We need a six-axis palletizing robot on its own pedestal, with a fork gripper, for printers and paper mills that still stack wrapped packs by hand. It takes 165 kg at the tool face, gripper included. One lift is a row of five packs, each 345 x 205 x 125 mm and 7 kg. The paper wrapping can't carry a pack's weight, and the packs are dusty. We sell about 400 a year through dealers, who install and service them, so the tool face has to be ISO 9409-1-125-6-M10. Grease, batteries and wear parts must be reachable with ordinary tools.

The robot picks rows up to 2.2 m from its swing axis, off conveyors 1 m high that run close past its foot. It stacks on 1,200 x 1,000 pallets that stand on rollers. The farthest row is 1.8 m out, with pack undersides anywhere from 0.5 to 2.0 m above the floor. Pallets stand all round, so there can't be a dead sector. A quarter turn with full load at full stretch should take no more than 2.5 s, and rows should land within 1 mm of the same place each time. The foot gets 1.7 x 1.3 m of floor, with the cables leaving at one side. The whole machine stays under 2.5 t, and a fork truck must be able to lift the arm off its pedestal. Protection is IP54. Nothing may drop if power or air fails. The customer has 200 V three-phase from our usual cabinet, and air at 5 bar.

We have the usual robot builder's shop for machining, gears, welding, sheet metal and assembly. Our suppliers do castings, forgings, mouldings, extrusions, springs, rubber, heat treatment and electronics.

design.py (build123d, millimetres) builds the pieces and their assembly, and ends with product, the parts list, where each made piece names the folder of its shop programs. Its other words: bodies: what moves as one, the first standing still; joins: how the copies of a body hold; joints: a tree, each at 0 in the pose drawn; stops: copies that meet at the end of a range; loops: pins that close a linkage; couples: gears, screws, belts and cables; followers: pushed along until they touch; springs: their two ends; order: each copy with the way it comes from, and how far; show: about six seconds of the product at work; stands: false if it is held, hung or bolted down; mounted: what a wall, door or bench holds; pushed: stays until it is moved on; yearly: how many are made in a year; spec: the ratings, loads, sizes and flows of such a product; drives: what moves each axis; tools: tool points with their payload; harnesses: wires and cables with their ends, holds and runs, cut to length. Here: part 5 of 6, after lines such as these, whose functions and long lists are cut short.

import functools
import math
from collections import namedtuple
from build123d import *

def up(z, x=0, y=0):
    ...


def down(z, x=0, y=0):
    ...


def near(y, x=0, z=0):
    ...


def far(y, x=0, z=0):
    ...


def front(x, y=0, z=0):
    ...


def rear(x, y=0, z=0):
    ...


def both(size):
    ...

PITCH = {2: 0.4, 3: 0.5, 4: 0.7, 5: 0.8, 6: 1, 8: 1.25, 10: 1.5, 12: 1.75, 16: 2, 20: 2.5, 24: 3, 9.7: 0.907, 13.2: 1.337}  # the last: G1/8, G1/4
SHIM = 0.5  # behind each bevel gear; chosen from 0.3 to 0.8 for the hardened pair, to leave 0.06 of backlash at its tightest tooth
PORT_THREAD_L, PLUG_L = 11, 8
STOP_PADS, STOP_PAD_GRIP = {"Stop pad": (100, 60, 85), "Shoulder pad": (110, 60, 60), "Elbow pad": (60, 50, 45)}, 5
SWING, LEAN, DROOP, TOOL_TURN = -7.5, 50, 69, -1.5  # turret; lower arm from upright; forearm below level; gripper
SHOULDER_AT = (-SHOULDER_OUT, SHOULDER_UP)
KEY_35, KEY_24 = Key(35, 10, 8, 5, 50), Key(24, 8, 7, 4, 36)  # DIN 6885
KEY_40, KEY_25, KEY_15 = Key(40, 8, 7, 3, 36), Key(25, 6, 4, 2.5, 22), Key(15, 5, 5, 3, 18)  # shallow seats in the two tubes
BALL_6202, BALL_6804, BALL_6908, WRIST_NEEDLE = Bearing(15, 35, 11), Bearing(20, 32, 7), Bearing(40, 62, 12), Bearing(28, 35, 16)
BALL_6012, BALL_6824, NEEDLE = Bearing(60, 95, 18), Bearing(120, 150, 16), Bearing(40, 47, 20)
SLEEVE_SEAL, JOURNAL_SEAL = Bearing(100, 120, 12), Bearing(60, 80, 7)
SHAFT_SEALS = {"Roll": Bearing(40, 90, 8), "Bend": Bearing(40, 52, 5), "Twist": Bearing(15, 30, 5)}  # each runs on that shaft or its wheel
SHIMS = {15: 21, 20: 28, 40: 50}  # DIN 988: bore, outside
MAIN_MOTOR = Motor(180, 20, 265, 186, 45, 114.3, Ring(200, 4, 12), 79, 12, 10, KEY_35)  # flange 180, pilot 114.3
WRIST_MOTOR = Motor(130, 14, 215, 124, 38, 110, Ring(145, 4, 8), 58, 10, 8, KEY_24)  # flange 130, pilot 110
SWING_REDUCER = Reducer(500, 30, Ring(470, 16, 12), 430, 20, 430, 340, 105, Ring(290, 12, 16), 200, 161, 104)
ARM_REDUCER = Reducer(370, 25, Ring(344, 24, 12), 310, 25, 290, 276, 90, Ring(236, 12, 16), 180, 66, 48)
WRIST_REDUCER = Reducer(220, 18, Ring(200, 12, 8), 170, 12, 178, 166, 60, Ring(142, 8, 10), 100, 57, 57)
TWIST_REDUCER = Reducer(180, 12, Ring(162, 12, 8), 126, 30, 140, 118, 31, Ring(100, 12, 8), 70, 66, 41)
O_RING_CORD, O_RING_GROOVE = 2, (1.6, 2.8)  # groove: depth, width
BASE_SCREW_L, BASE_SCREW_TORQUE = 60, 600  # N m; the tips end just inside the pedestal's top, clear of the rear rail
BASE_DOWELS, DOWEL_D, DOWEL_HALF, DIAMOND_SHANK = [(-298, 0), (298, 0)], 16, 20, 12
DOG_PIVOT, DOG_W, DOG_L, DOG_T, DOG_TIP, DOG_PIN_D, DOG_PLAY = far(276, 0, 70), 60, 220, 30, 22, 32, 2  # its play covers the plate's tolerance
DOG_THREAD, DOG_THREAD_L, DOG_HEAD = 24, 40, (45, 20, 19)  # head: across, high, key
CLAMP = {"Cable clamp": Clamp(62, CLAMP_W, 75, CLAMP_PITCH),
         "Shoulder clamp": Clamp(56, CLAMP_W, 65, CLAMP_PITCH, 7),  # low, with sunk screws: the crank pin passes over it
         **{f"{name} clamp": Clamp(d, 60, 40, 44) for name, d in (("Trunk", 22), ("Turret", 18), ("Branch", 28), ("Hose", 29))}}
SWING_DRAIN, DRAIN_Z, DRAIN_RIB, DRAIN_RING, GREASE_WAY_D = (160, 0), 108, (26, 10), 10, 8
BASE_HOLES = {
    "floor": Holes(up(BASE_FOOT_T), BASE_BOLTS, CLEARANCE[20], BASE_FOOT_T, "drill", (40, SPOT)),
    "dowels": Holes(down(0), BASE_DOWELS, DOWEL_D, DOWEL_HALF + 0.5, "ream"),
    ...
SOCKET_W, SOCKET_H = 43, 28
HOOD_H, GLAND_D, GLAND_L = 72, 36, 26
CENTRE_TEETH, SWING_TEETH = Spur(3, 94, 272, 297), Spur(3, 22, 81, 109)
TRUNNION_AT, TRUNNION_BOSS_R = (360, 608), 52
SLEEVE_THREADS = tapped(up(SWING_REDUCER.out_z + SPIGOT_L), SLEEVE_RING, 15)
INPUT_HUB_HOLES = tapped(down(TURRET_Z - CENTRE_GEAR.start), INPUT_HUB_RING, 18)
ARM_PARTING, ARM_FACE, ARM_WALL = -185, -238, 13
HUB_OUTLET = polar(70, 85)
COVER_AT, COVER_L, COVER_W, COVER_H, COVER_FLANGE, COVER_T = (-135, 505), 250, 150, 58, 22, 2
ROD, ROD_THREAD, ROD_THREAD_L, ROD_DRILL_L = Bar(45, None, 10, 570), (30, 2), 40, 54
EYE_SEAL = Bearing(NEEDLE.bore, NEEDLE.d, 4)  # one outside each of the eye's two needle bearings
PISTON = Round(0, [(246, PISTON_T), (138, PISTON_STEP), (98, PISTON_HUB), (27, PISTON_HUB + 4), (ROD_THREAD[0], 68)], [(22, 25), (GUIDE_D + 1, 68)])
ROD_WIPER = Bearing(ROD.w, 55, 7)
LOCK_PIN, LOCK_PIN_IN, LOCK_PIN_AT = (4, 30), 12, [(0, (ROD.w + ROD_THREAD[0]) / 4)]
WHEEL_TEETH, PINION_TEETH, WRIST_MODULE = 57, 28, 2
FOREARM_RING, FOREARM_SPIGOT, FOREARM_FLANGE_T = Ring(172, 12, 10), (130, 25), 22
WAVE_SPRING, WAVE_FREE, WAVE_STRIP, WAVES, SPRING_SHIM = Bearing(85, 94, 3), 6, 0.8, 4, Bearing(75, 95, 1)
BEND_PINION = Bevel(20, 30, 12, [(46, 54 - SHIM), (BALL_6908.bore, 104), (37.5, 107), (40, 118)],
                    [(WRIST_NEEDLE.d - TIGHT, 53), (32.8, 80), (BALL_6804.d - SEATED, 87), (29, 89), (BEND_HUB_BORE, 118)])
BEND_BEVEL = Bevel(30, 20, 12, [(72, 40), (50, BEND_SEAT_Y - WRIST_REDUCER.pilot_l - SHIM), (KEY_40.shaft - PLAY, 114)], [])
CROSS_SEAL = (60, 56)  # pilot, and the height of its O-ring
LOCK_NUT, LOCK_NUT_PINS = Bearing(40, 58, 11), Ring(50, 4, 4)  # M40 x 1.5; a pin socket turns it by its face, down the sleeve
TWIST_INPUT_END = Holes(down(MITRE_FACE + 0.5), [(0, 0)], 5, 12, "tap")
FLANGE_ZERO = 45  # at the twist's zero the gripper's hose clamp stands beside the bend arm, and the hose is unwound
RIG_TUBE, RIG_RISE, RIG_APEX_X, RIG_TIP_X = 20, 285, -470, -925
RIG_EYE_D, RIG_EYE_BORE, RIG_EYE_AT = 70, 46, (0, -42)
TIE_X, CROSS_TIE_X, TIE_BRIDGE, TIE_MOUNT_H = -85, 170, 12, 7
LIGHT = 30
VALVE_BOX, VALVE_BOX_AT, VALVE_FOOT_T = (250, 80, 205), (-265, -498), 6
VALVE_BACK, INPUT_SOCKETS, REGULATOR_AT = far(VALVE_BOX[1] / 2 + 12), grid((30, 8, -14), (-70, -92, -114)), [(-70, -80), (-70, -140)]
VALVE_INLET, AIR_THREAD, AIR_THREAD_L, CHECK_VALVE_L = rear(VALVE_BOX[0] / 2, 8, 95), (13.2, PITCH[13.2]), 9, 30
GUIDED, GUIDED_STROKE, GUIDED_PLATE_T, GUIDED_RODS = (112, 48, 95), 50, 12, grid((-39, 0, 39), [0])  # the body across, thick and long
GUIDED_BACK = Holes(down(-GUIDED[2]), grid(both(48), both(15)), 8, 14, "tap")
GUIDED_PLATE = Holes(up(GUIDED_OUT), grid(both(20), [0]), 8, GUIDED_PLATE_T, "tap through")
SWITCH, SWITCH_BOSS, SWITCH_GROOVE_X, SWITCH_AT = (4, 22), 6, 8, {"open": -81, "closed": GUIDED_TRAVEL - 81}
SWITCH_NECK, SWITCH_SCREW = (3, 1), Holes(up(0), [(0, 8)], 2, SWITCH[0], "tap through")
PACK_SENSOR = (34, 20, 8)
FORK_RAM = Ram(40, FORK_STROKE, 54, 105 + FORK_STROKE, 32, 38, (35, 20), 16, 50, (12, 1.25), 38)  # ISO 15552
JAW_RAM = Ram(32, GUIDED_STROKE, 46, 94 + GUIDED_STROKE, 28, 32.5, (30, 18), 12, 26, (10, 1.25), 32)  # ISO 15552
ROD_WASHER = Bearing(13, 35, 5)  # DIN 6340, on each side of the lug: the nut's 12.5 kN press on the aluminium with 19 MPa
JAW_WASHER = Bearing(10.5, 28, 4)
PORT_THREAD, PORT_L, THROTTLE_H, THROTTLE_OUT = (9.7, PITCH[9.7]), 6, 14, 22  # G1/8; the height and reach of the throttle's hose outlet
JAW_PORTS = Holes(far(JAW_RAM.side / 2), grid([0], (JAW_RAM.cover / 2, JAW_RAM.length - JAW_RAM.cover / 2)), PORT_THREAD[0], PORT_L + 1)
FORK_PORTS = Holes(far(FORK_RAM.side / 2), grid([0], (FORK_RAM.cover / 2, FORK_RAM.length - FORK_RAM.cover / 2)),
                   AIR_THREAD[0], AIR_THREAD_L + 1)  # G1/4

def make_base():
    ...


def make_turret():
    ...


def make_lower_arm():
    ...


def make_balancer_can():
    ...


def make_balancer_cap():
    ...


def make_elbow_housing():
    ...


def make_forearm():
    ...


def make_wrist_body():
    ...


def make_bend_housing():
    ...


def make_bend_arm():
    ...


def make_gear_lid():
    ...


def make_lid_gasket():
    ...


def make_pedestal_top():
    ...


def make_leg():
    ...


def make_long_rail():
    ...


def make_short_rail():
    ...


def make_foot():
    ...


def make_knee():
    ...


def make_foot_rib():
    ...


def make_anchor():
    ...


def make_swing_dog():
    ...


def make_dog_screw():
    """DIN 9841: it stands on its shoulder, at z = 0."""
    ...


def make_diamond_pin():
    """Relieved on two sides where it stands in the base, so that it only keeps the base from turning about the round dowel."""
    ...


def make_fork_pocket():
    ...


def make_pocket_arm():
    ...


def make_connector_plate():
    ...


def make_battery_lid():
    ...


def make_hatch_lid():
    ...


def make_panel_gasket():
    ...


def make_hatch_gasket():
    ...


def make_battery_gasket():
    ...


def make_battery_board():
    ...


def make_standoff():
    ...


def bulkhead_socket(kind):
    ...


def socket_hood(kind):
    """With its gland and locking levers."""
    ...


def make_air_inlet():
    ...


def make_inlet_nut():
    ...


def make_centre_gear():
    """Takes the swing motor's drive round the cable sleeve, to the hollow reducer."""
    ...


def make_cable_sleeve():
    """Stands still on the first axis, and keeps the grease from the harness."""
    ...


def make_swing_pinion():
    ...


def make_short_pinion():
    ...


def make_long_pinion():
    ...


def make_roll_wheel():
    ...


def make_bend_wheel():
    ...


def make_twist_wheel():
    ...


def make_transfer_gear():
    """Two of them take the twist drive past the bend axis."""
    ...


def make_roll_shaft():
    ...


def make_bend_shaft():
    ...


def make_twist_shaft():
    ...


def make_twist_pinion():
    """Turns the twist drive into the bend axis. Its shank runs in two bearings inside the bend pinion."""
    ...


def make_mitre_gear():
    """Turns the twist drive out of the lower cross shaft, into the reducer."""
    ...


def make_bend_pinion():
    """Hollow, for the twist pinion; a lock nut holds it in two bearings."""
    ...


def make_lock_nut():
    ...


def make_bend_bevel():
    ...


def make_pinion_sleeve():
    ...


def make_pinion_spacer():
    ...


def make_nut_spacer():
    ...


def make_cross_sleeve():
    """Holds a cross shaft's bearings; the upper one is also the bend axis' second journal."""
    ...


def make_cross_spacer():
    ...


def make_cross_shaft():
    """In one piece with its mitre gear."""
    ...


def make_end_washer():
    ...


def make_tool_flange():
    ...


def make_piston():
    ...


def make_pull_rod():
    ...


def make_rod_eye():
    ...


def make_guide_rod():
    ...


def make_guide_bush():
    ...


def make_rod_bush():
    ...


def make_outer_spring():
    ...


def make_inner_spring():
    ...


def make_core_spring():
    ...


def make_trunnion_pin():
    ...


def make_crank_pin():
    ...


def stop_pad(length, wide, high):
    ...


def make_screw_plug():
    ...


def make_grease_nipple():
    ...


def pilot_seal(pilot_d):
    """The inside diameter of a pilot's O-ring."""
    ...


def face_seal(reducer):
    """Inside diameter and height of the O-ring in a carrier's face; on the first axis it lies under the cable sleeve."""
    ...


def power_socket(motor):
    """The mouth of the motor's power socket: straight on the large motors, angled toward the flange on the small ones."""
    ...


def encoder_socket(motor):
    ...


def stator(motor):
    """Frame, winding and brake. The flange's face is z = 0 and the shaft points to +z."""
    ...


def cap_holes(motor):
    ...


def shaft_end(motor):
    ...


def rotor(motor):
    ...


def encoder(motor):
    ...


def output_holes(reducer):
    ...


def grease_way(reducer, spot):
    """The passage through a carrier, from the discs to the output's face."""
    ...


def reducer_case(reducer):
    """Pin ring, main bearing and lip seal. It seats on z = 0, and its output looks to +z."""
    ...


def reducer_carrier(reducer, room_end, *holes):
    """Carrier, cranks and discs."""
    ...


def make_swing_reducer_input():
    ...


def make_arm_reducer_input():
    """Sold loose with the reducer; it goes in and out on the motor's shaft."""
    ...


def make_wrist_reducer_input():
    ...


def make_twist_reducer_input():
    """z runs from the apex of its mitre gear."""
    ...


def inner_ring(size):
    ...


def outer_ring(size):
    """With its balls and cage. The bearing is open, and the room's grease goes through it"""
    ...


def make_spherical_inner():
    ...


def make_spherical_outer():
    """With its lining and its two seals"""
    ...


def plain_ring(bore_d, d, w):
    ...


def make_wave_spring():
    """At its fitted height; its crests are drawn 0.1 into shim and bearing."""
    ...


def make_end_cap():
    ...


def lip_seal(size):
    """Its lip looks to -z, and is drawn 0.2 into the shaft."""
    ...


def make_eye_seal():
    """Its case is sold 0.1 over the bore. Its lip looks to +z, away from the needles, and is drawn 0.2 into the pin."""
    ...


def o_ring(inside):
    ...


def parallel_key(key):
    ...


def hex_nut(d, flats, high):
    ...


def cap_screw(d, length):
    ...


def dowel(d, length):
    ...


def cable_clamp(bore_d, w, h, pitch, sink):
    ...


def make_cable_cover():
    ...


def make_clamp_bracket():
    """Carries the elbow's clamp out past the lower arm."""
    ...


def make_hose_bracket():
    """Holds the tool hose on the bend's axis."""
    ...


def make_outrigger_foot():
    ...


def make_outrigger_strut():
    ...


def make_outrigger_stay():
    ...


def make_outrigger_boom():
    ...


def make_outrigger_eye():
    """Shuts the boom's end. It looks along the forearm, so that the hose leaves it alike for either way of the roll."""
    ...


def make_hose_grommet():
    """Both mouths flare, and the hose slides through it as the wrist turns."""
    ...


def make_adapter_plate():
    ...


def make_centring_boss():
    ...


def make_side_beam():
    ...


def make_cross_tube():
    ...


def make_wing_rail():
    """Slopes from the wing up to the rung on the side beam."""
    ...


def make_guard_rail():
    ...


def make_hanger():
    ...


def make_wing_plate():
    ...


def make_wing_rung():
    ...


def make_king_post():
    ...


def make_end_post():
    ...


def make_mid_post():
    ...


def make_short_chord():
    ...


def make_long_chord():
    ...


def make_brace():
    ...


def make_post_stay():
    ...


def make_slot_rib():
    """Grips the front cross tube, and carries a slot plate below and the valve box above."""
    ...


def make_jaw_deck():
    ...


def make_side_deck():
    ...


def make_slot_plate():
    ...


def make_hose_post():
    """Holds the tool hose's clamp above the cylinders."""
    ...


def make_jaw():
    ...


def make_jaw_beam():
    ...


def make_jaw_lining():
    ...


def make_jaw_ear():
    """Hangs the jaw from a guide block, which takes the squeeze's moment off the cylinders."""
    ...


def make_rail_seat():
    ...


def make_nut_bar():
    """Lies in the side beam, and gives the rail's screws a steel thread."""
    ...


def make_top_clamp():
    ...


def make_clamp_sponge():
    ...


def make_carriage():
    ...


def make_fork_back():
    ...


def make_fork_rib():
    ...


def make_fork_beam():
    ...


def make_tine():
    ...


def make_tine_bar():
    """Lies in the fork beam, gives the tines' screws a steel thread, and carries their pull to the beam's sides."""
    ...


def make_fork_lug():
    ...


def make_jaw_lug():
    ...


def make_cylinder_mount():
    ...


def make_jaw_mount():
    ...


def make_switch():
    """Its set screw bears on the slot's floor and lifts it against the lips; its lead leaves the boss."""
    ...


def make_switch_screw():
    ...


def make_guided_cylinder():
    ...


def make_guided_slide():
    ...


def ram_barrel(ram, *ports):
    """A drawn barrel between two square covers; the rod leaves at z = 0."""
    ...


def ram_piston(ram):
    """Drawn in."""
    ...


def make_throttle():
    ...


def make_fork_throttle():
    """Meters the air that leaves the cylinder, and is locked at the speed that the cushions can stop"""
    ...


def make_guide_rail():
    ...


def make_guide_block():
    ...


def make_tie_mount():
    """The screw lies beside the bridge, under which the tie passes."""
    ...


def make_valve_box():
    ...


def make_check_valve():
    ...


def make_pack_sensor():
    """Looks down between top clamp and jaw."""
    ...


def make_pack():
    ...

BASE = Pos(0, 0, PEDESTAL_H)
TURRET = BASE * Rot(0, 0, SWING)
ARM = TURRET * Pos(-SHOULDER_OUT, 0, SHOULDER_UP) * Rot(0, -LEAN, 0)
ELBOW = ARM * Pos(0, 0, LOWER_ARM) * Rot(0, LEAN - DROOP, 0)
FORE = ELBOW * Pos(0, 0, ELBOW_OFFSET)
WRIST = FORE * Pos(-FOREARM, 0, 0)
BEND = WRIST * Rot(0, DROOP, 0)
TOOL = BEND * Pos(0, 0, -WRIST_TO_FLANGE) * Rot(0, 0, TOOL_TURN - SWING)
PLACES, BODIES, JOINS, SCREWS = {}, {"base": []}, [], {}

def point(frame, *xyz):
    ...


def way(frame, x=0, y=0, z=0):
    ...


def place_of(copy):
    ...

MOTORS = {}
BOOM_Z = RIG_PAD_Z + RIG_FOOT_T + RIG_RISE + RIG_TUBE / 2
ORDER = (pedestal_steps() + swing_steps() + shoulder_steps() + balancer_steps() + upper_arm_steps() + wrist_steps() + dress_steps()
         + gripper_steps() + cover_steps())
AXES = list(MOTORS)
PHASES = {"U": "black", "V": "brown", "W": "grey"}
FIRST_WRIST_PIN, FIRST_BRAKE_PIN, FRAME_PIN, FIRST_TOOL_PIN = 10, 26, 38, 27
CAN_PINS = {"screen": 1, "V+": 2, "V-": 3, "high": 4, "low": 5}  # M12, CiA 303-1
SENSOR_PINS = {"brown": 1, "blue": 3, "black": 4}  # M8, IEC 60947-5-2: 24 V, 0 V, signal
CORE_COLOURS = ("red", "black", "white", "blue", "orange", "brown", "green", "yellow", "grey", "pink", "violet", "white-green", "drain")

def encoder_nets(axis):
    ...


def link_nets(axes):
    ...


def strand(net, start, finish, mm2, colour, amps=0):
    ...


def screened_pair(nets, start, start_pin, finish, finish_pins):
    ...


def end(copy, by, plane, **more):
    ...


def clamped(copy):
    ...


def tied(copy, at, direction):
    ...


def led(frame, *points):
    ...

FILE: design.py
def arm_harness():
    earths = [f"Screw M6x10-{k + 1}" for k in range(len(BASE_HOLES["earth"].spots))]
    ends = {"power": end("Power socket-1", "heavy-duty 38", down(-10), amps=40, mm2=10, keyed="size"),
            "signal": end("Signal socket-1", "heavy-duty 40", down(-10), amps=10, mm2=2.5, keyed="size"),
            **{f"earth {k}": {"on": screw, "by": "ring M6", "at": point(place_of(screw), 0, 0, -1), "out": [-1, 0, 0], "row": [0, 0, 1]}
               for k, screw in enumerate(earths)},
            "air": end("Air inlet-1", "fitting", down(-22)), "valves": end("Valve box-1", "M12 5", rear(VALVE_BOX[0] / 2, 8, 130)),
            "valve air": end("Check valve-1", "fitting", up(CHECK_VALVE_L))}
    wires = [strand("PE", f"power.{FRAME_PIN}", "earth 0.1", 10, "green-yellow"),
             strand("TOOL_24V", f"signal.{FIRST_TOOL_PIN}", f"valves.{CAN_PINS['V+']}", 0.5, "brown", 1),
             strand("TOOL_0V", f"signal.{FIRST_TOOL_PIN + 1}", f"valves.{CAN_PINS['V-']}", 0.5, "blue", 1)]
    cables = [screened_pair(("TOOL_CAN_H", "TOOL_CAN_L"), "signal", FIRST_TOOL_PIN + 2, "valves", [CAN_PINS[line] for line in ("high", "low", "screen")]),
              {"kind": "PU hose 8x6", "d": 8, "from": "air", "to": "valve air"}]
    for k, (axis, (size, _, stator_copy, _, encoder_copy)) in enumerate(MOTORS.items()):
        large, name, (motor, encoder_plug, link) = size is MAIN_MOTOR, axis.upper(), (f"{axis} {part}" for part in ("motor", "encoder", "link"))
        mm2, amps, pin = (10, 33, 1 + 3 * k) if large else (2.5, 14, FIRST_WRIST_PIN + 4 * (k - 3))
        ends |= {motor: end(stator_copy, "M40 6" if large else "M23 6", power_socket(size), keyed="label and length"),
                 encoder_plug: end(encoder_copy, "M12 8", encoder_socket(size), keyed="label and length"),
                 link: {"board": "Battery board-1", "ref": f"J{k + 1}", "keyed": "label"}}
        wires += [*(strand(f"{name}_{phase}", f"power.{pin + n}", f"{motor}.{n + 1}", mm2, colour, amps)
                    for n, (phase, colour) in enumerate(PHASES.items())),
                  strand("PE", f"earth {k + 1}.1" if large else f"power.{pin + 3}", f"{motor}.4", mm2, "green-yellow"),
                  *(strand(f"{name}_BRAKE{pole}", f"power.{FIRST_BRAKE_PIN + 2 * k + n}", f"{motor}.{n + 5}", 0.5, colour, 1.2)
                    for n, (pole, colour) in enumerate((("+", "red"), ("-", "blue")))),
                  *(strand(encoder_nets(axis)[n], f"{link}.{n + 1}", f"{encoder_plug}.{n + 1}", 0.25, CORE_COLOURS[n], 0.2) for n in (0, 1, 5, 6))]
        cables.append(screened_pair(encoder_nets(axis)[2:4], link, 3, encoder_plug, (3, 4, 5)))
    for k, (name, three) in enumerate((("arm links", AXES[:3]), ("wrist links", AXES[3:]))):
        ends[name] = {"board": "Battery board-1", "ref": f"J{k + 7}", "keyed": "label"}
        cables.append({"kind": "12x0.14 screened twisted-pair cable", "d": 6, "from": "signal", "to": name,
                       "cores": [[net, str(13 * k + n + 1), str(n + 1), CORE_COLOURS[n], 0.2] for n, net in enumerate(link_nets(three))]})
    holds = {"cheek": clamped("Shoulder clamp-1"), "arm foot": clamped("Shoulder clamp-2"),
             "arm head": clamped("Cable clamp-1"), "elbow": clamped("Cable clamp-2"),
             "base": clamped("Branch clamp-1"), "turret": clamped("Trunk clamp-1"), "turret branch": clamped("Turret clamp-1"),
             "elbow branch": clamped("Branch clamp-2"), "forearm": clamped("Branch clamp-3"), "wrist": clamped("Branch clamp-4"),
             "bend arm": clamped("Branch clamp-5"), "gripper": clamped("Hose clamp-1"), "links": {"at": point(BASE, 25, -385, 62), "along": [-0.4, 0.9, -0.2]}}
    # The tool hose has one loop for each wrist axis: through the outrigger's eye for the roll, beside the wrist for the bend, round the flange for the twist
    eye = FORE * Pos(RIG_TIP_X, -RIG_EYE_AT[0], BOOM_Z + RIG_EYE_AT[1])
    tool_hose = [["elbow branch", 460, *led(FORE, (-215, 140, 150), (-340, 130, 118)), "forearm"],
                 ["forearm", 1280, *led(FORE, (-570, 90, 160), (-700, 45, 270)), *led(eye, (80, 0, -8), (0, 0, 0), (-60, 12, -10)),
                  *led(WRIST, (150, 150, 250), (140, 165, 150), (155, 115, 60)), "wrist"],
                 ["wrist", 720, *led(WRIST, (150, 150, -90), (110, 280, -60)), *led(BEND, (-50, 300, 20)), "bend arm"],
                 ["bend arm", 960, *led(TOOL, (130, 150, 200), (230, 0, 180), (320, -180, 150), (310, -330, 110), (170, -378, 90)), "gripper"]]
    runs = [{"via": ["power", 340, *led(BASE, (-150, -355, 100), (-80, -355, 120), (-25, -390, 85)), "base"], "cover": "ties"},
            ["signal", 190, *led(BASE, (-80, -365, 70), (-35, -390, 60)), "base"], ["air", 335, *led(BASE, (150, -380, 55), (50, -390, 35)), "base"],
            ["links", 78, "base"], ["power", 210, *led(BASE, (-175, -370, 40)), "earth 0"],
            *([f"earth {k}", 215, *led(BASE, (-105, y, 35), (-40, -380, 38)), "base"] for k, (_, y) in enumerate(BASE_HOLES["earth"].spots) if k),
            *([f"{axis} link", 140, "links"] for axis in AXES),
            ["signal", 255, *led(BASE, (-45, -350, 45), (20, -410, 45)), "arm links"],
            ["signal", 305, *led(BASE, (-45, -355, 60), (75, -395, 40)), "wrist links"],
            {"via": ["base", 935, *led(BASE, (-14, -70, 45), (-16, 0, 150), (-16, 0, 380)), *led(TURRET, (-14, -30, 465), (-8, -100, 460)), "turret",
                     205, "cheek"], "cover": "braid"},
            {"via": ["base", 985, *led(BASE, (15, -60, 40), (14, 10, 150), (10, 12, 380)), *led(TURRET, (-20, 35, 475), (-75, 95, 460)),
                     "turret branch"], "cover": "braid"},
            {"via": ["cheek", 740, *led(TURRET, (-330, -320, 345), (-460, -300, 460)), "arm foot"], "cover": "white sleeve 55"},
            {"via": ["arm foot", 605, *led(ARM, (COVER_AT[0], ARM_FACE - 32, COVER_AT[1])), "arm head"], "cover": "sleeve"},
            {"via": ["arm head", 820, *led(ARM, (-255, -290, 930), (-400, -290, 1005), (-420, -290, 1130), (-344, -290, 1272)), "elbow"],
             "cover": "white sleeve 60"},
            *({"via": via, "cover": "conduit 21"} for via in tool_hose)]
    sleeved = [["turret branch", 450, *led(TURRET, (-100, 310, 470), (-180, 280, 570), (-205, 195, 595)), "swing motor"],
               ["turret branch", 420, *led(TURRET, (-75, 290, 480), (-90, 230, 640), (-95, 180, 671)), "swing encoder"],
               ["turret branch", 325, *led(TURRET, (-150, 300, 380), (-255, 290, 385)), "shoulder motor"],
               ["turret branch", 370, *led(TURRET, (-140, 320, 410), (-270, 342, 470)), "shoulder encoder"],
               ["elbow", 380, *led(ELBOW, (-70, -270, 345), (-100, -150, 390)), "elbow branch"],
               ["elbow branch", 520, *led(ELBOW, (-100, 60, 395), (-55, 0, 388), (-40, -120, 375), (-40, -145, 290), (-30, -95, 222)), "roll motor"],
               ["elbow branch", 420, *led(ELBOW, (-80, 70, 395), (60, -20, 400), (130, -62, 425)), "roll encoder"],
               ["elbow branch", 600, *led(ELBOW, (-150, 130, 370), (-230, 180, 180), (-265, 180, 50)), "elbow motor"],
               ["elbow branch", 605, *led(ELBOW, (-140, 150, 370), (-160, 240, 160), (-160, 256, 30)), "elbow encoder"],
               ["elbow branch", 300, *led(ELBOW, (-110, 110, 390), (-50, 152, 325)), "bend motor"],
               ["elbow branch", 465, *led(ELBOW, (-90, 110, 395), (60, 175, 345), (140, 205, 310)), "bend encoder"],
               ["elbow branch", 470, *led(ELBOW, (-120, 130, 375), (-70, 155, 250), (-20, 105, 175)), "twist motor"],
               ["elbow branch", 610, *led(ELBOW, (-115, 140, 380), (-30, 165, 240), (150, 150, 172)), "twist encoder"],
               ["gripper", 205, *led(TOOL, (-35, -430, 95)), "valves"]]
    runs += [{"via": via, "cover": "sleeve"} for via in sleeved] + [["gripper", 200, *led(TOOL, (-35, -435, 75)), "valve air"]]
    return {"name": "Arm", "after": "@gripper", "ends": ends, "holds": holds, "runs": runs, "cables": cables, "wires": wires}

def gripper_hoses():
    """Two hoses from the valves to each cylinder, and the lead of each switch and of the pack sensor to an input."""
    ends = {"valves": end("Valve box-1", "fitting", rear(VALVE_BOX[0] / 2, 28, 55))}
    holds = {"inputs": {"at": point(TOOL, -215, -370, 30), "along": way(TOOL, 0.3, 0.2, -1)}}
    for k, radius in enumerate((15, 13, 10, 10, 7)):
        holds[f"tie {k + 1}"] = tied(f"Tie mount-{k + 1}", (0, TIE_BRIDGE, TIE_MOUNT_H + radius), (0, 1, 0))
    holds |= {name: tied("Long chord-2", (x, 0, -LIGHT / 2 - radius), (1, 0, 0))
              for name, x, radius in (("chord", 660, 7), ("chord end", 880, 4.5))}
    runs = [{"via": ["valves", 225, *led(TOOL, (-75, -475, 20), (-80, -480, -45)), "tie 1", 310, *led(TOOL, (TIE_X, -260, -88)), "tie 2", 240, "tie 3",
                     235, *led(TOOL, (TIE_X, 215, -78)), "tie 4", 735, *led(TOOL, (150, 500, -40), (440, 590, 20)), "chord"], "cover": "spiral"},
            {"via": ["inputs", 300, *led(TOOL, (-188, -376, -85), (-118, -452, -98)), "tie 1"], "cover": "spiral"},
            {"via": ["tie 2", 330, *led(TOOL, (0, -50, -72)), "tie 5"], "cover": "spiral"}, ["chord", 225, "chord end"]]
    hoses = []
    for k, (tie, length) in enumerate(((1, 190), (1, 135), (1, 320), (1, 310), (4, 165), (4, 135), (4, 290), (4, 295))):
        name = f"throttle {k + 1}"
        ends[name] = end(f"Throttle-{k + 1}", "fitting", rear(THROTTLE_OUT, 0, THROTTLE_H))
        runs.append([f"tie {tie}", length, name])
        hoses.append(name)
    for k, (face, y, (tie, length)) in enumerate(zip((far, near), both(-GUIDED[1] / 2), (("tie 2", 330), ("tie 5", 225)))):
        name = f"cylinder {k + 1}"
        ends[name] = end(f"Guided cylinder-{k + 1}", "fitting", face(y, 30, -GUIDED[2] / 2), pitch=20)
        runs.append([tie, length, name])
        hoses += 2 * [name]
    for k, (name, tie, length) in enumerate((("fork in", "chord", 125), ("fork out", "chord end", 315))):
        ends[name] = end(f"Fork throttle-{k + 1}", "fitting", rear(THROTTLE_OUT, 0, THROTTLE_H))
        runs.append([tie, length, name])
        hoses.append(name)
    cables = [{"kind": "PU hose 6x4", "d": 6, "from": "valves", "to": name} for name in hoses]
    beside, ahead = front(-SWITCH_NECK[0] / 2, 0, SWITCH_BOSS / 2), near(-SWITCH_BOSS / 2, 0, SWITCH_BOSS - 2)
    sensors = {"FRONT_JAW_OPEN": ("Jaw switch-1", beside, "tie 1", 155), "FRONT_JAW_CLOSED": ("Jaw switch-2", beside, "tie 1", 355),
               "REAR_JAW_OPEN": ("Jaw switch-3", beside, "tie 4", 170),
               "REAR_JAW_CLOSED": ("Jaw switch-4", beside, "tie 4", 360, *led(TOOL, (20, 380, -75), (135, 380, -45), (135, 368, -5))),
               "CLAMP_OPEN": ("Guided switch-1", beside, "tie 2", 315), "CLAMP_CLOSED": ("Guided switch-2", beside, "tie 5", 215),
               "FORK_IN": ("Fork in switch-1", ahead, "chord", 175), "FORK_OUT": ("Fork out switch-1", ahead, "chord end", 290),
               "PACKS": ("Pack sensor-1", near(-PACK_SENSOR[1] / 2, 0, PACK_SENSOR[2] / 2), "tie 2", 155)}
    for k, ((net, (copy, lead, *route)), spot) in enumerate(zip(sensors.items(), INPUT_SOCKETS)):
        name, socket = f"sensor {k + 1}", f"input {k + 1}"
        ends |= {name: end(copy, "lead", lead), socket: end("Valve box-1", "M8 4", Plane(VALVE_BACK.location * Pos(*spot)), keyed="label")}
        runs += [[socket, 110 + 15 * (k // 3), "inputs"], [*route, name]]
        cables.append({"kind": "3x0.14 PUR flex sensor cable", "d": 2.7, "from": socket, "to": name,
                       "cores": [[line, str(pin), str(pin), colour, 0.03]
                                 for line, (colour, pin) in zip(("SENSOR_24V", "SENSOR_0V", net), SENSOR_PINS.items())]})
    return {"name": "Gripper hoses", "after": "Valve box-1", "ends": ends, "holds": holds, "runs": runs, "cables": cables}


def supply_line(name, start, kind, d, length, x, *points, **more):
    """From the base down to the floor, where it goes on to the cabinet or the air main."""
    return {"name": name, "ends": {"robot": start, "floor": {"by": "open", "at": [x, -900, d / 2 + 1], "out": [0, 1, 0]}},
            "runs": [{"via": ["robot", length, *led(BASE, *points), [x, -720, 300], "floor"], "cover": "blue sleeve"}],
            "cables": [{"kind": kind, "d": d, "from": "robot", "to": "floor", **more}]}


GLAND = up(SOCKET_H + HOOD_H + GLAND_L)
HARNESSES = [arm_harness(), gripper_hoses(),
             supply_line("Power lead", end("Power socket-1", "heavy-duty 38", GLAND, drawn="Power hood-1", amps=40), "ready-made motor cable", 28, 1465,
                         -300, (-200, -715, -40), amps=33),
             supply_line("Signal lead", end("Signal socket-1", "heavy-duty 40", GLAND, drawn="Signal hood-1", amps=10), "ready-made encoder cable", 15,
                         1470, -270, (-140, -700, -20), amps=1),
             supply_line("Air line", end("Air inlet-1", "fitting", up(22)), "PU hose 8x6", 8, 1645, -245, (150, -590, 20), (-120, -690, -200))]


# ================================================================ the product
def copies(piece, shape):
    return [spot * shape for spot in PLACES[piece]]


if __name__ == "__main__":
    assembly = Compound(children=[
        *copies("Pedestal top", make_pedestal_top()),  # Pedestal top
        *copies("Leg", make_leg()),  # Leg
        *copies("Long rail", make_long_rail()),  # Long rail
        *copies("Knee", make_knee()),  # Knee
        *copies("Short rail", make_short_rail()),  # Short rail
        *copies("Foot", make_foot()),  # Foot
        *copies("Foot rib", make_foot_rib()),  # Foot rib
        *copies("Base", make_base()),  # Base
        *copies("Swing dog", make_swing_dog()),  # Swing dog
        *copies("Centre gear", make_centre_gear()),  # Centre gear
        *copies("Turret", make_turret()),  # Turret
        *copies("Cable sleeve", make_cable_sleeve()),  # Cable sleeve
        *copies("Swing pinion", make_swing_pinion()),  # Swing pinion
        *copies("End washer", make_end_washer()),  # End washer
        *copies("Pocket arm", make_pocket_arm()),  # Pocket arm
        *copies("Fork pocket", make_fork_pocket()),  # Fork pocket
        *copies("Lower arm", make_lower_arm()),  # Lower arm
        *copies("Pull rod", make_pull_rod()),  # Pull rod
        *copies("Rod eye", make_rod_eye()),  # Rod eye
        *copies("Balancer cap", make_balancer_cap()),  # Balancer cap
        *copies("Rod bush", make_rod_bush()),  # Rod bush
        *copies("Inner spring", make_inner_spring()),  # Inner spring
        *copies("Outer spring", make_outer_spring()),  # Outer spring
        *copies("Core spring", make_core_spring()),  # Core spring
        *copies("Piston", make_piston()),  # Piston
        *copies("Guide bush", make_guide_bush()),  # Guide bush
        *copies("Balancer can", make_balancer_can()),  # Balancer can
        *copies("Guide rod", make_guide_rod()),  # Guide rod
        *copies("Trunnion pin", make_trunnion_pin()),  # Trunnion pin
        *copies("Crank pin", make_crank_pin()),  # Crank pin
        *copies("Elbow housing", make_elbow_housing()),  # Elbow housing
        *copies("Twist shaft", make_twist_shaft()),  # Twist shaft
        *copies("Twist wheel", make_twist_wheel()),  # Twist wheel
        *copies("Bend shaft", make_bend_shaft()),  # Bend shaft
        *copies("Bend wheel", make_bend_wheel()),  # Bend wheel
        *copies("Roll shaft", make_roll_shaft()),  # Roll shaft
        *copies("Roll wheel", make_roll_wheel()),  # Roll wheel
        *copies("Forearm", make_forearm()),  # Forearm
        *copies("Long pinion", make_long_pinion()),  # Long pinion
        *copies("Short pinion", make_short_pinion()),  # Short pinion
        *copies("Pinion sleeve", make_pinion_sleeve()),  # Pinion sleeve
        *copies("Bend pinion", make_bend_pinion()),  # Bend pinion
        *copies("Pinion spacer", make_pinion_spacer()),  # Pinion spacer
        *copies("Nut spacer", make_nut_spacer()),  # Nut spacer
        *copies("Twist pinion", make_twist_pinion()),  # Twist pinion
        *copies("Mitre gear", make_mitre_gear()),  # Mitre gear
        *copies("Wrist body", make_wrist_body()),  # Wrist body
        *copies("Cross sleeve", make_cross_sleeve()),  # Cross sleeve
        *copies("Cross spacer", make_cross_spacer()),  # Cross spacer
        *copies("Cross shaft", make_cross_shaft()),  # Cross shaft
        *copies("Bend housing", make_bend_housing()),  # Bend housing
        *copies("Transfer gear", make_transfer_gear()),  # Transfer gear
        *copies("Bend bevel", make_bend_bevel()),  # Bend bevel
        *copies("Lid gasket", make_lid_gasket()),  # Lid gasket
        *copies("Gear lid", make_gear_lid()),  # Gear lid
        *copies("Bend arm", make_bend_arm()),  # Bend arm
        *copies("Tool flange", make_tool_flange()),  # Tool flange
        *copies("Outrigger foot", make_outrigger_foot()),  # Outrigger foot
        *copies("Outrigger stay", make_outrigger_stay()),  # Outrigger stay
        *copies("Outrigger boom", make_outrigger_boom()),  # Outrigger boom
        *copies("Outrigger strut", make_outrigger_strut()),  # Outrigger strut
        *copies("Outrigger eye", make_outrigger_eye()),  # Outrigger eye
        *copies("Clamp bracket", make_clamp_bracket()),  # Clamp bracket
        *copies("Hose bracket", make_hose_bracket()),  # Hose bracket
        *copies("Adapter plate", make_adapter_plate()),  # Adapter plate
        *copies("Cross tube", make_cross_tube()),  # Cross tube
        *copies("Side beam", make_side_beam()),  # Side beam
        *copies("Rail seat", make_rail_seat()),  # Rail seat
        *copies("Hanger", make_hanger()),  # Hanger
        *copies("Wing plate", make_wing_plate()),  # Wing plate
        *copies("Wing rung", make_wing_rung()),  # Wing rung
        *copies("Guard rail", make_guard_rail()),  # Guard rail
        *copies("Hose post", make_hose_post()),  # Hose post
        *copies("Jaw mount", make_jaw_mount()),  # Jaw mount
        *copies("Wing rail", make_wing_rail()),  # Wing rail
        *copies("Jaw deck", make_jaw_deck()),  # Jaw deck
        *copies("Side deck", make_side_deck()),  # Side deck
        *copies("Slot plate", make_slot_plate()),  # Slot plate
        *copies("King post", make_king_post()),  # King post
        *copies("Mid post", make_mid_post()),  # Mid post
        *copies("Brace", make_brace()),  # Brace
        *copies("Post stay", make_post_stay()),  # Post stay
        *copies("Slot rib", make_slot_rib()),  # Slot rib
        *copies("End post", make_end_post()),  # End post
        *copies("Short chord", make_short_chord()),  # Short chord
        *copies("Long chord", make_long_chord()),  # Long chord
        *copies("Cylinder mount", make_cylinder_mount()),  # Cylinder mount
        *copies("Nut bar", make_nut_bar()),  # Nut bar
        *copies("Jaw", make_jaw()),  # Jaw
        *copies("Jaw beam", make_jaw_beam()),  # Jaw beam
        *copies("Jaw lug", make_jaw_lug()),  # Jaw lug
        *copies("Jaw ear", make_jaw_ear()),  # Jaw ear
        *copies("Jaw lining", make_jaw_lining()),  # Jaw lining
        *copies("Top clamp", make_top_clamp()),  # Top clamp
        *copies("Clamp sponge", make_clamp_sponge()),  # Clamp sponge
        *copies("Carriage", make_carriage()),  # Carriage
        *copies("Fork back", make_fork_back()),  # Fork back
        *copies("Fork beam", make_fork_beam()),  # Fork beam
        *copies("Fork rib", make_fork_rib()),  # Fork rib
        *copies("Tine", make_tine()),  # Tine
        *copies("Tine bar", make_tine_bar()),  # Tine bar
        *copies("Fork lug", make_fork_lug()),  # Fork lug
        *copies("Centring boss", make_centring_boss()),  # Centring boss
        *copies("Battery lid", make_battery_lid()),  # Battery lid
        *copies("Battery board", make_battery_board()),  # Battery board
        *copies("Connector plate", make_connector_plate()),  # Connector plate
        *copies("Battery gasket", make_battery_gasket()),  # Battery gasket
        *copies("Panel gasket", make_panel_gasket()),  # Panel gasket
        *copies("Cable cover", make_cable_cover()),  # Cable cover
        *copies("Hatch gasket", make_hatch_gasket()),  # Hatch gasket
        *copies("Hatch lid", make_hatch_lid()),  # Hatch lid
        *copies("Anchor", make_anchor()),  # Anchor
        *copies("Swing reducer case", reducer_case(SWING_REDUCER)),  # Swing reducer case
        *copies("Swing reducer carrier", reducer_carrier(SWING_REDUCER, 20, SLEEVE_THREADS, grease_way(SWING_REDUCER, SWING_DRAIN))),  # Swing reducer carrier
        *copies("Swing reducer input", make_swing_reducer_input()),  # Swing reducer input
        *copies("Swing reducer O-ring", o_ring(pilot_seal(SWING_REDUCER.pilot_d))),  # Swing reducer O-ring
        *copies("Swing output O-ring", o_ring(face_seal(SWING_REDUCER)[0])),  # Swing output O-ring
        *copies("Sleeve seal", lip_seal(SLEEVE_SEAL)),  # Sleeve seal
        *copies("Bearing 6824 inner", inner_ring(BALL_6824)),  # Bearing 6824 inner
        *copies("Bearing 6824 outer", outer_ring(BALL_6824)),  # Bearing 6824 outer
        *copies("Cable clamp", cable_clamp(*CLAMP["Cable clamp"])),  # Cable clamp
        *copies("Shoulder clamp", cable_clamp(*CLAMP["Shoulder clamp"])),  # Shoulder clamp
        *copies("Main motor", stator(MAIN_MOTOR)),  # Main motor
        *copies("Main rotor", rotor(MAIN_MOTOR)),  # Main rotor
        *copies("Main encoder", encoder(MAIN_MOTOR)),  # Main encoder
        *copies("Main motor O-ring", o_ring(pilot_seal(MAIN_MOTOR.pilot_d))),  # Main motor O-ring
        *copies("Key 10x8", parallel_key(KEY_35)),  # Key 10x8
        *copies("Base dowel", dowel(DOWEL_D, 2 * DOWEL_HALF)),  # Base dowel
        *copies("Diamond pin", make_diamond_pin()),  # Diamond pin
        *copies("Dog screw", make_dog_screw()),  # Dog screw
        *copies("Base washer", plain_ring(21, 37, 3)),  # Base washer
        *copies("Turret clamp", cable_clamp(*CLAMP["Turret clamp"])),  # Turret clamp
        *copies("Trunk clamp", cable_clamp(*CLAMP["Trunk clamp"])),  # Trunk clamp
        *copies("Grease nipple", make_grease_nipple()),  # Grease nipple
        *copies("Screw plug", make_screw_plug()),  # Screw plug
        *copies("Arm reducer input", make_arm_reducer_input()),  # Arm reducer input
        *copies("Arm reducer case", reducer_case(ARM_REDUCER)),  # Arm reducer case
        *copies("Arm reducer carrier", reducer_carrier(ARM_REDUCER, 0, grease_way(ARM_REDUCER, HUB_OUTLET))),  # Arm reducer carrier
        *copies("Arm reducer O-ring", o_ring(pilot_seal(ARM_REDUCER.pilot_d))),  # Arm reducer O-ring
        *copies("Arm output O-ring", o_ring(face_seal(ARM_REDUCER)[0])),  # Arm output O-ring
        *copies("Stop pad", stop_pad(*STOP_PADS["Stop pad"])),  # Stop pad
        *copies("Shoulder pad", stop_pad(*STOP_PADS["Shoulder pad"])),  # Shoulder pad
        *copies("Elbow pad", stop_pad(*STOP_PADS["Elbow pad"])),  # Elbow pad
        *copies("Drain O-ring", o_ring(DRAIN_RING)),  # Drain O-ring
        *copies("Rod wiper", lip_seal(ROD_WIPER)),  # Rod wiper
        *copies("Lock pin", dowel(*LOCK_PIN)),  # Lock pin
        *copies("Needle bearing", plain_ring(*NEEDLE)),  # Needle bearing
        *copies("Eye seal", make_eye_seal()),  # Eye seal
        *copies("Bearing GE30 inner", make_spherical_inner()),  # Bearing GE30 inner
        *copies("Bearing GE30 outer", make_spherical_outer()),  # Bearing GE30 outer
        *copies("Wrist needle bearing", plain_ring(*WRIST_NEEDLE)),  # Wrist needle bearing
        *copies("Bearing 6202 inner", inner_ring(BALL_6202)),  # Bearing 6202 inner
        *copies("Bearing 6202 outer", outer_ring(BALL_6202)),  # Bearing 6202 outer
        *copies("Key 5x5", parallel_key(KEY_15)),  # Key 5x5
        *copies("Key 6x4", parallel_key(KEY_25)),  # Key 6x4
        *copies("Bearing 6908 inner", inner_ring(BALL_6908)),  # Bearing 6908 inner
        *copies("Bearing 6908 outer", outer_ring(BALL_6908)),  # Bearing 6908 outer
        *copies("Key 8x7", parallel_key(KEY_24)),  # Key 8x7
        *copies("Bearing 6012 inner", inner_ring(BALL_6012)),  # Bearing 6012 inner
        *copies("Bearing 6012 outer", outer_ring(BALL_6012)),  # Bearing 6012 outer
        *copies("Wave spring", make_wave_spring()),  # Wave spring
        *copies("Spring shim", plain_ring(SPRING_SHIM.bore, SPRING_SHIM.d - 0.2, SPRING_SHIM.w)),  # Spring shim
        *copies("Forearm O-ring", o_ring(pilot_seal(FOREARM_SPIGOT[0]))),  # Forearm O-ring
        *copies("Wrist motor", stator(WRIST_MOTOR)),  # Wrist motor
        *copies("Wrist rotor", rotor(WRIST_MOTOR)),  # Wrist rotor
        *copies("Wrist encoder", encoder(WRIST_MOTOR)),  # Wrist encoder
        *copies("Wrist motor O-ring", o_ring(pilot_seal(WRIST_MOTOR.pilot_d))),  # Wrist motor O-ring
        *copies("Pinion washer", plain_ring(9, 28, 3)),  # Pinion washer
        *copies("Wrist reducer case", reducer_case(WRIST_REDUCER)),  # Wrist reducer case
        *copies("Wrist reducer carrier", reducer_carrier(WRIST_REDUCER, 0)),  # Wrist reducer carrier
        *copies("Wrist reducer input", make_wrist_reducer_input()),  # Wrist reducer input
        *copies("Wrist reducer O-ring", o_ring(pilot_seal(WRIST_REDUCER.pilot_d))),  # Wrist reducer O-ring
        *copies("Wrist output O-ring", o_ring(face_seal(WRIST_REDUCER)[0])),  # Wrist output O-ring
        *copies("Lock nut", make_lock_nut()),  # Lock nut
        *copies("Bearing 6804 inner", inner_ring(BALL_6804)),  # Bearing 6804 inner
        *copies("Bearing 6804 outer", outer_ring(BALL_6804)),  # Bearing 6804 outer
        *copies("Sleeve O-ring", o_ring(pilot_seal(CROSS_SEAL[0]))),  # Sleeve O-ring
        *copies("Journal seal", lip_seal(JOURNAL_SEAL)),  # Journal seal
        *copies("Roll shaft seal", lip_seal(SHAFT_SEALS["Roll"])),  # Roll shaft seal
        *copies("Bend shaft seal", lip_seal(SHAFT_SEALS["Bend"])),  # Bend shaft seal
        *copies("Twist shaft seal", lip_seal(SHAFT_SEALS["Twist"])),  # Twist shaft seal
        *copies("Shim 15", plain_ring(15, SHIMS[15], SHIM)),  # Shim 15
        *copies("Shim 20", plain_ring(20, SHIMS[20], SHIM)),  # Shim 20
        *copies("Shim 40", plain_ring(40, SHIMS[40], SHIM)),  # Shim 40
        *copies("Shaft washer", plain_ring(5.5, 22, 2)),  # Shaft washer
        *copies("Twist reducer case", reducer_case(TWIST_REDUCER)),  # Twist reducer case
        *copies("Twist reducer carrier", reducer_carrier(TWIST_REDUCER, -20)),  # Twist reducer carrier
        *copies("Twist reducer input", make_twist_reducer_input()),  # Twist reducer input
        *copies("Twist reducer O-ring", o_ring(pilot_seal(TWIST_REDUCER.pilot_d))),  # Twist reducer O-ring
        *copies("Twist output O-ring", o_ring(face_seal(TWIST_REDUCER)[0])),  # Twist output O-ring
        *copies("Dowel", dowel(10, 20)),  # Dowel
        *copies("End cap", make_end_cap()),  # End cap
        *copies("Branch clamp", cable_clamp(*CLAMP["Branch clamp"])),  # Branch clamp
        *copies("Hose grommet", make_hose_grommet()),  # Hose grommet
        *copies("Tie mount", make_tie_mount()),  # Tie mount
        *copies("Guide rail", make_guide_rail()),  # Guide rail
        *copies("Guide block", make_guide_block()),  # Guide block
        *copies("Guided cylinder", make_guided_cylinder()),  # Guided cylinder
        *copies("Guided slide", make_guided_slide()),  # Guided slide
        *copies("Guided switch", make_switch()),  # Guided switch
        *copies("Switch screw", make_switch_screw()),  # Switch screw
        *copies("Jaw cylinder", ram_barrel(JAW_RAM, JAW_PORTS)),  # Jaw cylinder
        *copies("Jaw piston", ram_piston(JAW_RAM)),  # Jaw piston
        *copies("Jaw switch", make_switch()),  # Jaw switch
        *copies("Throttle", make_throttle()),  # Throttle
        *copies("Jaw washer", plain_ring(*JAW_WASHER)),  # Jaw washer
        *copies("Jaw nut", hex_nut(10, 17, 10)),  # Jaw nut
        *copies("Fork cylinder", ram_barrel(FORK_RAM, FORK_PORTS)),  # Fork cylinder
        *copies("Fork throttle", make_fork_throttle()),  # Fork throttle
        *copies("Fork piston", ram_piston(FORK_RAM)),  # Fork piston
        *copies("Fork in switch", make_switch()),  # Fork in switch
        *copies("Fork out switch", make_switch()),  # Fork out switch
        *copies("Rod washer", plain_ring(*ROD_WASHER)),  # Rod washer
        *copies("Rod nut", hex_nut(12, 19, 12)),  # Rod nut
        *copies("Valve box", make_valve_box()),  # Valve box
        *copies("Check valve", make_check_valve()),  # Check valve
        *copies("Pack sensor", make_pack_sensor()),  # Pack sensor
        *copies("Hose clamp", cable_clamp(*CLAMP["Hose clamp"])),  # Hose clamp
        *copies("Pack", make_pack()),  # Pack
        *copies("Standoff", make_standoff()),  # Standoff
        *copies("Power socket", bulkhead_socket("Power")),  # Power socket
        *copies("Power hood", socket_hood("Power")),  # Power hood
        *copies("Signal socket", bulkhead_socket("Signal")),  # Signal socket
        *copies("Signal hood", socket_hood("Signal")),  # Signal hood
        *copies("Air inlet", make_air_inlet()),  # Air inlet
        *copies("Inlet nut", make_inlet_nut()),  # Inlet nut
        *copies("Screw M3x6", cap_screw(3, 6)),  # Screw M3x6
        *copies("Screw M3x12", cap_screw(3, 12)),  # Screw M3x12
        *copies("Screw M4x6", cap_screw(4, 6)),  # Screw M4x6
        *copies("Screw M4x8", cap_screw(4, 8)),  # Screw M4x8
        *copies("Screw M4x16", cap_screw(4, 16)),  # Screw M4x16
        *copies("Screw M5x12", cap_screw(5, 12)),  # Screw M5x12
        *copies("Screw M5x16", cap_screw(5, 16)),  # Screw M5x16
        *copies("Screw M5x20", cap_screw(5, 20)),  # Screw M5x20
        *copies("Screw M5x25", cap_screw(5, 25)),  # Screw M5x25
        *copies("Screw M6x10", cap_screw(6, 10)),  # Screw M6x10
        *copies("Screw M6x12", cap_screw(6, 12)),  # Screw M6x12
        *copies("Screw M6x16", cap_screw(6, 16)),  # Screw M6x16
        *copies("Screw M6x20", cap_screw(6, 20)),  # Screw M6x20
        *copies("Screw M6x25", cap_screw(6, 25)),  # Screw M6x25
        *copies("Screw M6x30", cap_screw(6, 30)),  # Screw M6x30
        *copies("Screw M6x45", cap_screw(6, 45)),  # Screw M6x45
        *copies("Screw M6x50", cap_screw(6, 50)),  # Screw M6x50
        *copies("Screw M6x70", cap_screw(6, 70)),  # Screw M6x70
        *copies("Screw M6x80", cap_screw(6, 80)),  # Screw M6x80
        *copies("Screw M6x85", cap_screw(6, 85)),  # Screw M6x85
        *copies("Screw M8x16", cap_screw(8, 16)),  # Screw M8x16
        *copies("Screw M8x20", cap_screw(8, 20)),  # Screw M8x20
        *copies("Screw M8x25", cap_screw(8, 25)),  # Screw M8x25
        *copies("Screw M8x30", cap_screw(8, 30)),  # Screw M8x30
        *copies("Screw M8x35", cap_screw(8, 35)),  # Screw M8x35
        *copies("Screw M8x60", cap_screw(8, 60)),  # Screw M8x60
        *copies("Screw M10x25", cap_screw(10, 25)),  # Screw M10x25
        *copies("Screw M10x30", cap_screw(10, 30)),  # Screw M10x30
        *copies("Screw M10x40", cap_screw(10, 40)),  # Screw M10x40
        *copies("Screw M10x55", cap_screw(10, 55)),  # Screw M10x55
        *copies("Screw M10x60", cap_screw(10, 60)),  # Screw M10x60
        *copies("Screw M12x30", cap_screw(12, 30)),  # Screw M12x30
        *copies("Screw M12x40", cap_screw(12, 40)),  # Screw M12x40
        *copies("Screw M12x45", cap_screw(12, 45)),  # Screw M12x45
        *copies("Screw M12x50", cap_screw(12, 50)),  # Screw M12x50
        *copies("Screw M12x55", cap_screw(12, 55)),  # Screw M12x55
        *copies("Screw M16x50", cap_screw(16, 50)),  # Screw M16x50
        *copies("Screw M16x55", cap_screw(16, 55)),  # Screw M16x55
        *copies("Screw M16x70", cap_screw(16, 70)),  # Screw M16x70
        *copies("Screw M20x60", cap_screw(20, BASE_SCREW_L)),  # Screw M20x60
    ])

BLUE, BLACK, GREY, BRIGHT = "#1746b4 paint", "#1c1d20 paint", "#b9bbbe paint", "#e4e6e8 paint"
IRON, A356, ALUMINIUM = "ductile iron", "aluminium A356", "aluminium 6061-T6"
S235, S355, C45, GEAR_STEEL = "mild steel S235", "structural steel S355", "steel C45", "case-hardening steel 16MnCr5"
GUIDED_UNIT = "guided air cylinder, bore 32, stroke 50, with a magnetic switch 24 V PNP"
JAW_UNIT = "air cylinder ISO 15552, bore 32, stroke 50, thread 32 long, with a magnetic switch 24 V PNP"
FORK_UNIT = "air cylinder ISO 15552, bore 40, stroke 350, adjustable cushions, rod extended 20, thread 38 long, with two magnetic switches 24 V PNP"
SWING_RATIO, ARM_RATIO, WRIST_RATIO, TWIST_RATIO = 47, 201, 45, 31  # of the reducers alone


def made(material, finish, *names, **more):
    return {name: {"folder": name.lower().replace(" ", "_"), "material": material, "finish": finish, **more} for name in names}


def bought(name, grams, finish="steel", *holes, **more):
    threads = [{"male": False, "d": h.d, "pitch": PITCH[h.d], "from": point(h.plane.location, *spot), "to": point(h.plane.location, *spot, -h.depth)}
               for h in holes for spot in h.spots]
    return {"bought": name, "grams": grams, "finish": finish, **({"threads": threads} if threads else {}), **more}


def thread(male, d, pitch, start, end):
    return [{"male": male, "d": d, "pitch": pitch, "from": [0, 0, start], "to": [0, 0, end]}]


def rod_thread(ram):
    return thread(True, *ram.thread, ram.rod_out + ram.thread_l, ram.rod_out)


def motor_pieces(kind, size, name, grams):
    return {f"{kind} motor": bought(name, grams[0], BLACK, cap_holes(size)), f"{kind} rotor": bought(name, grams[1], "steel", shaft_end(size)),
            f"{kind} encoder": bought(f"absolute encoder 5 V in cap {size.cap_d}, battery-backed", grams[2], "#dd5138 plastic"),
            f"{kind} motor O-ring": o_ring_piece(pilot_seal(size.pilot_d))}


def reducer_pieces(kind, size, name, grams, carrier_holes=(), input_holes=()):
    return {f"{kind} reducer case": bought(name, grams[0], "blackened steel"), f"{kind} reducer carrier": bought(name, grams[1], "steel",
        output_holes(size), *carrier_holes),
            f"{kind} reducer input": bought(name, grams[2], "steel", *input_holes), f"{kind} reducer O-ring": o_ring_piece(pilot_seal(size.pilot_d)),
            f"{kind} output O-ring": o_ring_piece(face_seal(size)[0])}


def o_ring_piece(inside):
    return {"bought": f"ORING {math.floor(inside)}x{O_RING_CORD}"}


def hinge(name, on, moves, frame, axis, span=None):
    return {"name": name, "type": "hinge", "on": on, "moves": moves, "at": point(frame), "axis": way(frame, *axis),
            **({"range": span} if span else {})}


def spindle(name, on, frame):
    return hinge(name, on, name, frame, (0, 0, 1))


def slide(name, on, frame, axis, span):
    return {**hinge(name, on, name, frame, axis, span), "type": "slide"}


def geared(follows, drive, ratio, *between, **more):
    return {"follows": follows, "drive": drive, "ratio": ratio, "between": list(between), **more}


def servo(axis, ratio, speed, **more):
    rated, peak = (28, 72) if MOTORS[axis][0] is MAIN_MOTOR else (12, 32)  # N m at the motor; the gearing passes on 85%
    return {"joint": axis, "by": list(MOTORS[axis][2:4]), "rated": round(0.85 * rated * ratio), "peak": round(0.85 * peak * ratio), "speed": speed,
            "brake": True, **more}


def air(joint, newtons, *by):
    return {"joint": joint, "by": list(by), "rated": newtons, "peak": 1.2 * newtons, "speed": 400}  # at 5 and 6 bar


SPUR_RATIO, CENTRE_RATIO, BEVEL_RATIO = WHEEL_TEETH / PINION_TEETH, CENTRE_TEETH.teeth / SWING_TEETH.teeth, BEND_BEVEL.teeth / BEND_PINION.teeth
SWING_NOW, ELBOW_NOW = 90 + SWING, LEAN - DROOP  # from the axes' zeros: the arm away from the connectors, the forearm square to the lower arm
TWIST_NOW = 180 - FLANGE_ZERO + SWING - TOOL_TURN
ANCHOR_SPAN = math.dist(SHOULDER_AT, TRUNNION_AT)

product = {
    "name": "Six-axis palletizing robot, 165 kg",
    "yearly": 400,
    "pieces": {
        **made(IRON, BLACK, "Base"),
        **made(IRON, BLUE, "Turret", "Lower arm", "Balancer can", "Balancer cap", "Elbow housing", "Wrist body", "Bend housing", "Bend arm"),
        **made(A356, BLUE, "Forearm", "Gear lid"),
        **made(S355, GREY, "Pedestal top"),

        **made(S235, GREY, "Leg", "Long rail", "Short rail", "Foot", "Knee", "Foot rib"),
        **made(S355, BLACK, "Fork pocket", "Pocket arm", "Swing dog"),
        **made(S235, BLACK, "Connector plate", "Battery lid", "Hatch lid"),
        **made(S235, BLUE, "Cable cover", "Clamp bracket", "Hose bracket", "Outrigger foot", "Outrigger strut", "Outrigger stay", "Outrigger boom",
               "Outrigger eye"),
        **made(GEAR_STEEL, "steel", "Centre gear", "Swing pinion", "Short pinion", "Long pinion", "Roll wheel", "Bend wheel", "Twist wheel",
               "Transfer gear", "Twist pinion", "Cross shaft", "Mitre gear", "Bend bevel"),
        **made(GEAR_STEEL, "blackened steel", "Trunnion pin", "Crank pin"),
        **made(GEAR_STEEL, "steel", "Bend pinion", threads=thread(True, LOCK_NUT.bore, 1.5, BEND_PINION.hub[-1][1], BEND_PINION.hub[-2][1])),
        **made("hardened shaft steel", "steel", "Roll shaft"),
        **made("alloy steel 42CrMo4", "steel", "Bend shaft", "Twist shaft"),
        **made(C45, "blackened steel", "Cable sleeve", "Pinion sleeve", "Pinion spacer", "Nut spacer", "Cross sleeve", "Cross spacer", "End washer",
               "Tool flange", "Guide rod", "Centring boss"),
        **made("alloy steel 42CrMo4", "steel", "Piston", threads=thread(True, *ROD_THREAD, PISTON.outside[-1][1], PISTON.outside[-2][1])),
        **made(S355, "chrome", "Pull rod", threads=thread(False, *ROD_THREAD, 0, ROD_THREAD_L)),
        **made(S355, BLUE, "Rod eye"),
        **made("spring steel", "blackened steel", "Outer spring", "Inner spring", "Core spring"),
        **made(ALUMINIUM, BRIGHT, "Adapter plate", "Side beam", "Cross tube", "Wing rail", "Wing rung", "King post", "End post", "Mid post",
               "Short chord", "Long chord", "Brace", "Jaw deck", "Side deck", "Slot plate", "Rail seat", "Cylinder mount", "Jaw", "Jaw ear",
               "Top clamp", "Carriage", "Fork back", "Fork beam", "Fork rib", "Tine", "Fork lug", "Post stay", "Slot rib", "Hanger",
               "Wing plate", "Guard rail", "Hose post", "Jaw mount", "Jaw beam", "Jaw lug"),
        **made("foam", "black rubber", "Clamp sponge"),
        **made("rubber NBR", "black rubber", "Lid gasket", "Panel gasket", "Hatch gasket", "Battery gasket", "Jaw lining"),
        **made(S235, "zinc steel", "Nut bar", "Tine bar"),
        **made("FR4", "green", "Battery board"),
        **motor_pieces("Main", MAIN_MOTOR, "AC servomotor 200 V 4.4 kW, 28 N m, 4000 rpm at most, with shaft seal and 24 V spring brake 43 N m",
                       (17500, 6000, 600)),
        **motor_pieces("Wrist", WRIST_MOTOR, "AC servomotor 200 V 1.8 kW, 12 N m, 4000 rpm at most, with shaft seal and 24 V spring brake 20 N m",
                       (7800, 2400, 400)),
        **reducer_pieces("Swing", SWING_REDUCER, f"hollow cycloidal reducer 500, {SWING_RATIO}:1, 4900 N m, with main bearing and seal",
                         (38000, 54000, 4000), [SLEEVE_THREADS], [INPUT_HUB_HOLES]),
        **reducer_pieces("Arm", ARM_REDUCER, f"two-stage cycloidal reducer 370, {ARM_RATIO}:1, 4900 N m, with main bearing and seal",
                         (14000, 42000, 1300)),
        **reducer_pieces("Wrist", WRIST_REDUCER, f"hollow cycloidal reducer 220, {WRIST_RATIO}:1, 1400 N m, with main bearing and seal",
                         (3200, 9500, 500)),
        **reducer_pieces("Twist", TWIST_REDUCER, f"cycloidal reducer 180, {TWIST_RATIO}:1, 650 N m, with main bearing and seal", (2400, 4400, 500),
                         (), [TWIST_INPUT_END]),
        **{f"Bearing {number} {ring}": {"bought": f"BEARING {number}"} for number in (6202, 6804) for ring in ("inner", "outer")},
        **{f"Bearing {number} {ring}": bought(f"ball bearing {number}", share * grams) for number, grams in ((6908, 110), (6012, 420), (6824, 560))
           for ring, share in (("inner", 0.3), ("outer", 0.7))},
        **{name: {"bought": f"ISO4762 M{d}x{length}", "finish": "blackened steel"} for name, (d, length) in SCREWS.items()},
        "Screw M20x60": {"bought": f"ISO4762 M20x{BASE_SCREW_L} class 12.9 (tightened to {BASE_SCREW_TORQUE} N m)", "finish": "blackened steel"},
        **{f"Key {k.w}x{k.h}": bought(f"parallel key DIN 6885 {k.w}x{k.h}x{k.length}", round(k.w * k.h * k.length / 133))
           for k in (KEY_35, KEY_24, KEY_40, KEY_25, KEY_15)},
        "Forearm O-ring": o_ring_piece(pilot_seal(FOREARM_SPIGOT[0])),
        "Sleeve O-ring": o_ring_piece(pilot_seal(CROSS_SEAL[0])),
        "End cap": bought("sealing end cap VK 47x4", 12, "black rubber", material="rubber NBR"),
        "Rod bush": bought("self-lubricating flanged bush 45x55x40, bronze with graphite plugs", 290, "bronze"),
        "Guide bush": bought("self-lubricating flanged bush 16x22x25, bronze with graphite plugs", 40, "bronze"),
        "Rod wiper": bought("rod wiper {}x{}x{} in a steel case".format(*ROD_WIPER), 14, "black rubber", material="rubber NBR"),
        "Lock pin": {"bought": "ISO2338 {}x{}".format(*LOCK_PIN)},
        "Needle bearing": bought("drawn-cup needle bearing HK4020, packed with grease", 62),
        "Eye seal": bought("lip seal {}x{}x{} in a steel case, for needle bearings".format(*EYE_SEAL), 3, "black rubber", material="rubber NBR"),
        "Wrist needle bearing": bought("drawn-cup needle bearing HK2816", 30),
        "Wave spring": bought(f"wave spring washer for a bearing of 95, 85x94, free height {WAVE_FREE}, 300 N at {WAVE_SPRING.w}", 8, "blackened steel",
                              material="spring steel", flexible=True),
        "Spring shim": bought("shim ring DIN 988 {}x{}x{}".format(*SPRING_SHIM), 21),
        **{f"Bearing GE30 {ring}": bought("spherical plain bearing GE30 2RS, lined with PTFE fabric", grams)
           for ring, grams in (("inner", 80), ("outer", 75))},
        **{f"Shim {d}": bought(f"shim ring DIN 988 {d}x{outside}x{SHIM}", round((outside**2 - d**2) / 325, 1)) for d, outside in SHIMS.items()},
        **{f"{name} shaft seal": bought("lip seal {}x{}x{}".format(*size), grams, "black rubber", material="rubber FKM")
           for (name, size), grams in zip(SHAFT_SEALS.items(), (60, 9, 5))},
        "Sleeve seal": bought("lip seal 100x120x12", 55, "black rubber", material="rubber NBR"),
        "Journal seal": bought("lip seal 60x80x7", 25, "black rubber", material="rubber NBR"),
        "Lock nut": bought("lock nut M40x1.5 with four pin holes in its face and a locking insert", 100,
                           threads=thread(False, LOCK_NUT.bore, 1.5, 0, LOCK_NUT.w)),
        "Pinion washer": bought("wide washer DIN 440 9x28x3", 13),
        "Shaft washer": bought("wide washer 5.5x22x2", 6),
        "Base washer": {"bought": "ISO7089 M20", "hardness": "300 HV"},
        "Base dowel": {"bought": "ISO2338 16x40"},
        "Diamond pin": bought("diamond locating pin DIN 6321 C, head 16, ground shank 12", 40),
        "Dog screw": bought(f"shoulder screw DIN 9841 {DOG_PIN_D}x{DOG_T + DOG_PLAY}, M{DOG_THREAD}", 560, "blackened steel",
                            threads=thread(True, DOG_THREAD, PITCH[DOG_THREAD], -DOG_THREAD_L, 0)),
        "Dowel": {"bought": "ISO2338 10x20"},
        "Rod nut": bought("self-locking nut DIN 985 M12x1.25", 17, "zinc steel", threads=thread(False, *FORK_RAM.thread, 0, 12)),
        "Standoff": {"bought": "STANDOFF M3x8"},
        "Anchor": bought("floor anchor M20 with nut and washer", 250, "zinc steel"),
        **{name: bought("stop pad {}x{}x{}, urethane 95 Shore A on a steel plate".format(*size), grams, "black plastic")
           for (name, size), grams in zip(STOP_PADS.items(), (790, 660, 250))},
        "Drain O-ring": o_ring_piece(DRAIN_RING),
        "Hose grommet": bought("flared grommet, bore 32, for a hole of 46", 40, "black rubber", material="rubber NBR"),
        "Screw plug": bought("screw plug M10 with hexagon socket, coated with sealant", 4, "blackened steel",
                             threads=thread(True, 10, PITCH[10], 0, -PLUG_L)),
        "Grease nipple": bought("grease nipple DIN 71412 M10", 9, "brass", threads=thread(True, 10, PITCH[10], 0, -8)),
        **{name: bought(f"split clamp DIN 3015, bore {CLAMP[name].bore}", grams, f"{colour} plastic")
           for name, grams, colour in (("Cable clamp", 120, "#1746b4"), ("Turret clamp", 50, "#1746b4"), ("Branch clamp", 50, "#1746b4"),
                                       ("Shoulder clamp", 105, "#1746b4"), ("Trunk clamp", 50, "#1746b4"), ("Hose clamp", 50, "#e08a5a"))},
        **{f"Power {part}": bought("heavy-duty connector 24B with six modules: three of 3 x 40 A, two of 8 x 16 A, one of 12 x 10 A", grams,
                                   "aluminium")
           for part, grams in (("socket", 400), ("hood", 490))},
        **{f"Signal {part}": bought("heavy-duty connector 16B, 40 x 10 A", grams, "aluminium") for part, grams in (("socket", 300), ("hood", 380))},
        "Air inlet": bought("bulkhead push-in fitting 8 mm, M16", 40, "chrome", threads=thread(True, 16, 1, 0, -22)),
        "Inlet nut": bought("bulkhead nut M16x1", 8, "chrome", threads=thread(False, 16, 1, 0, 5)),
        "Guided cylinder": bought(GUIDED_UNIT, 1050, "aluminium", GUIDED_BACK),
        "Guided slide": bought(GUIDED_UNIT, 650, "steel", GUIDED_PLATE),
        "Guided switch": bought(GUIDED_UNIT, 1, "black plastic", SWITCH_SCREW),
        "Switch screw": {"bought": "ISO4026 M2x4"},
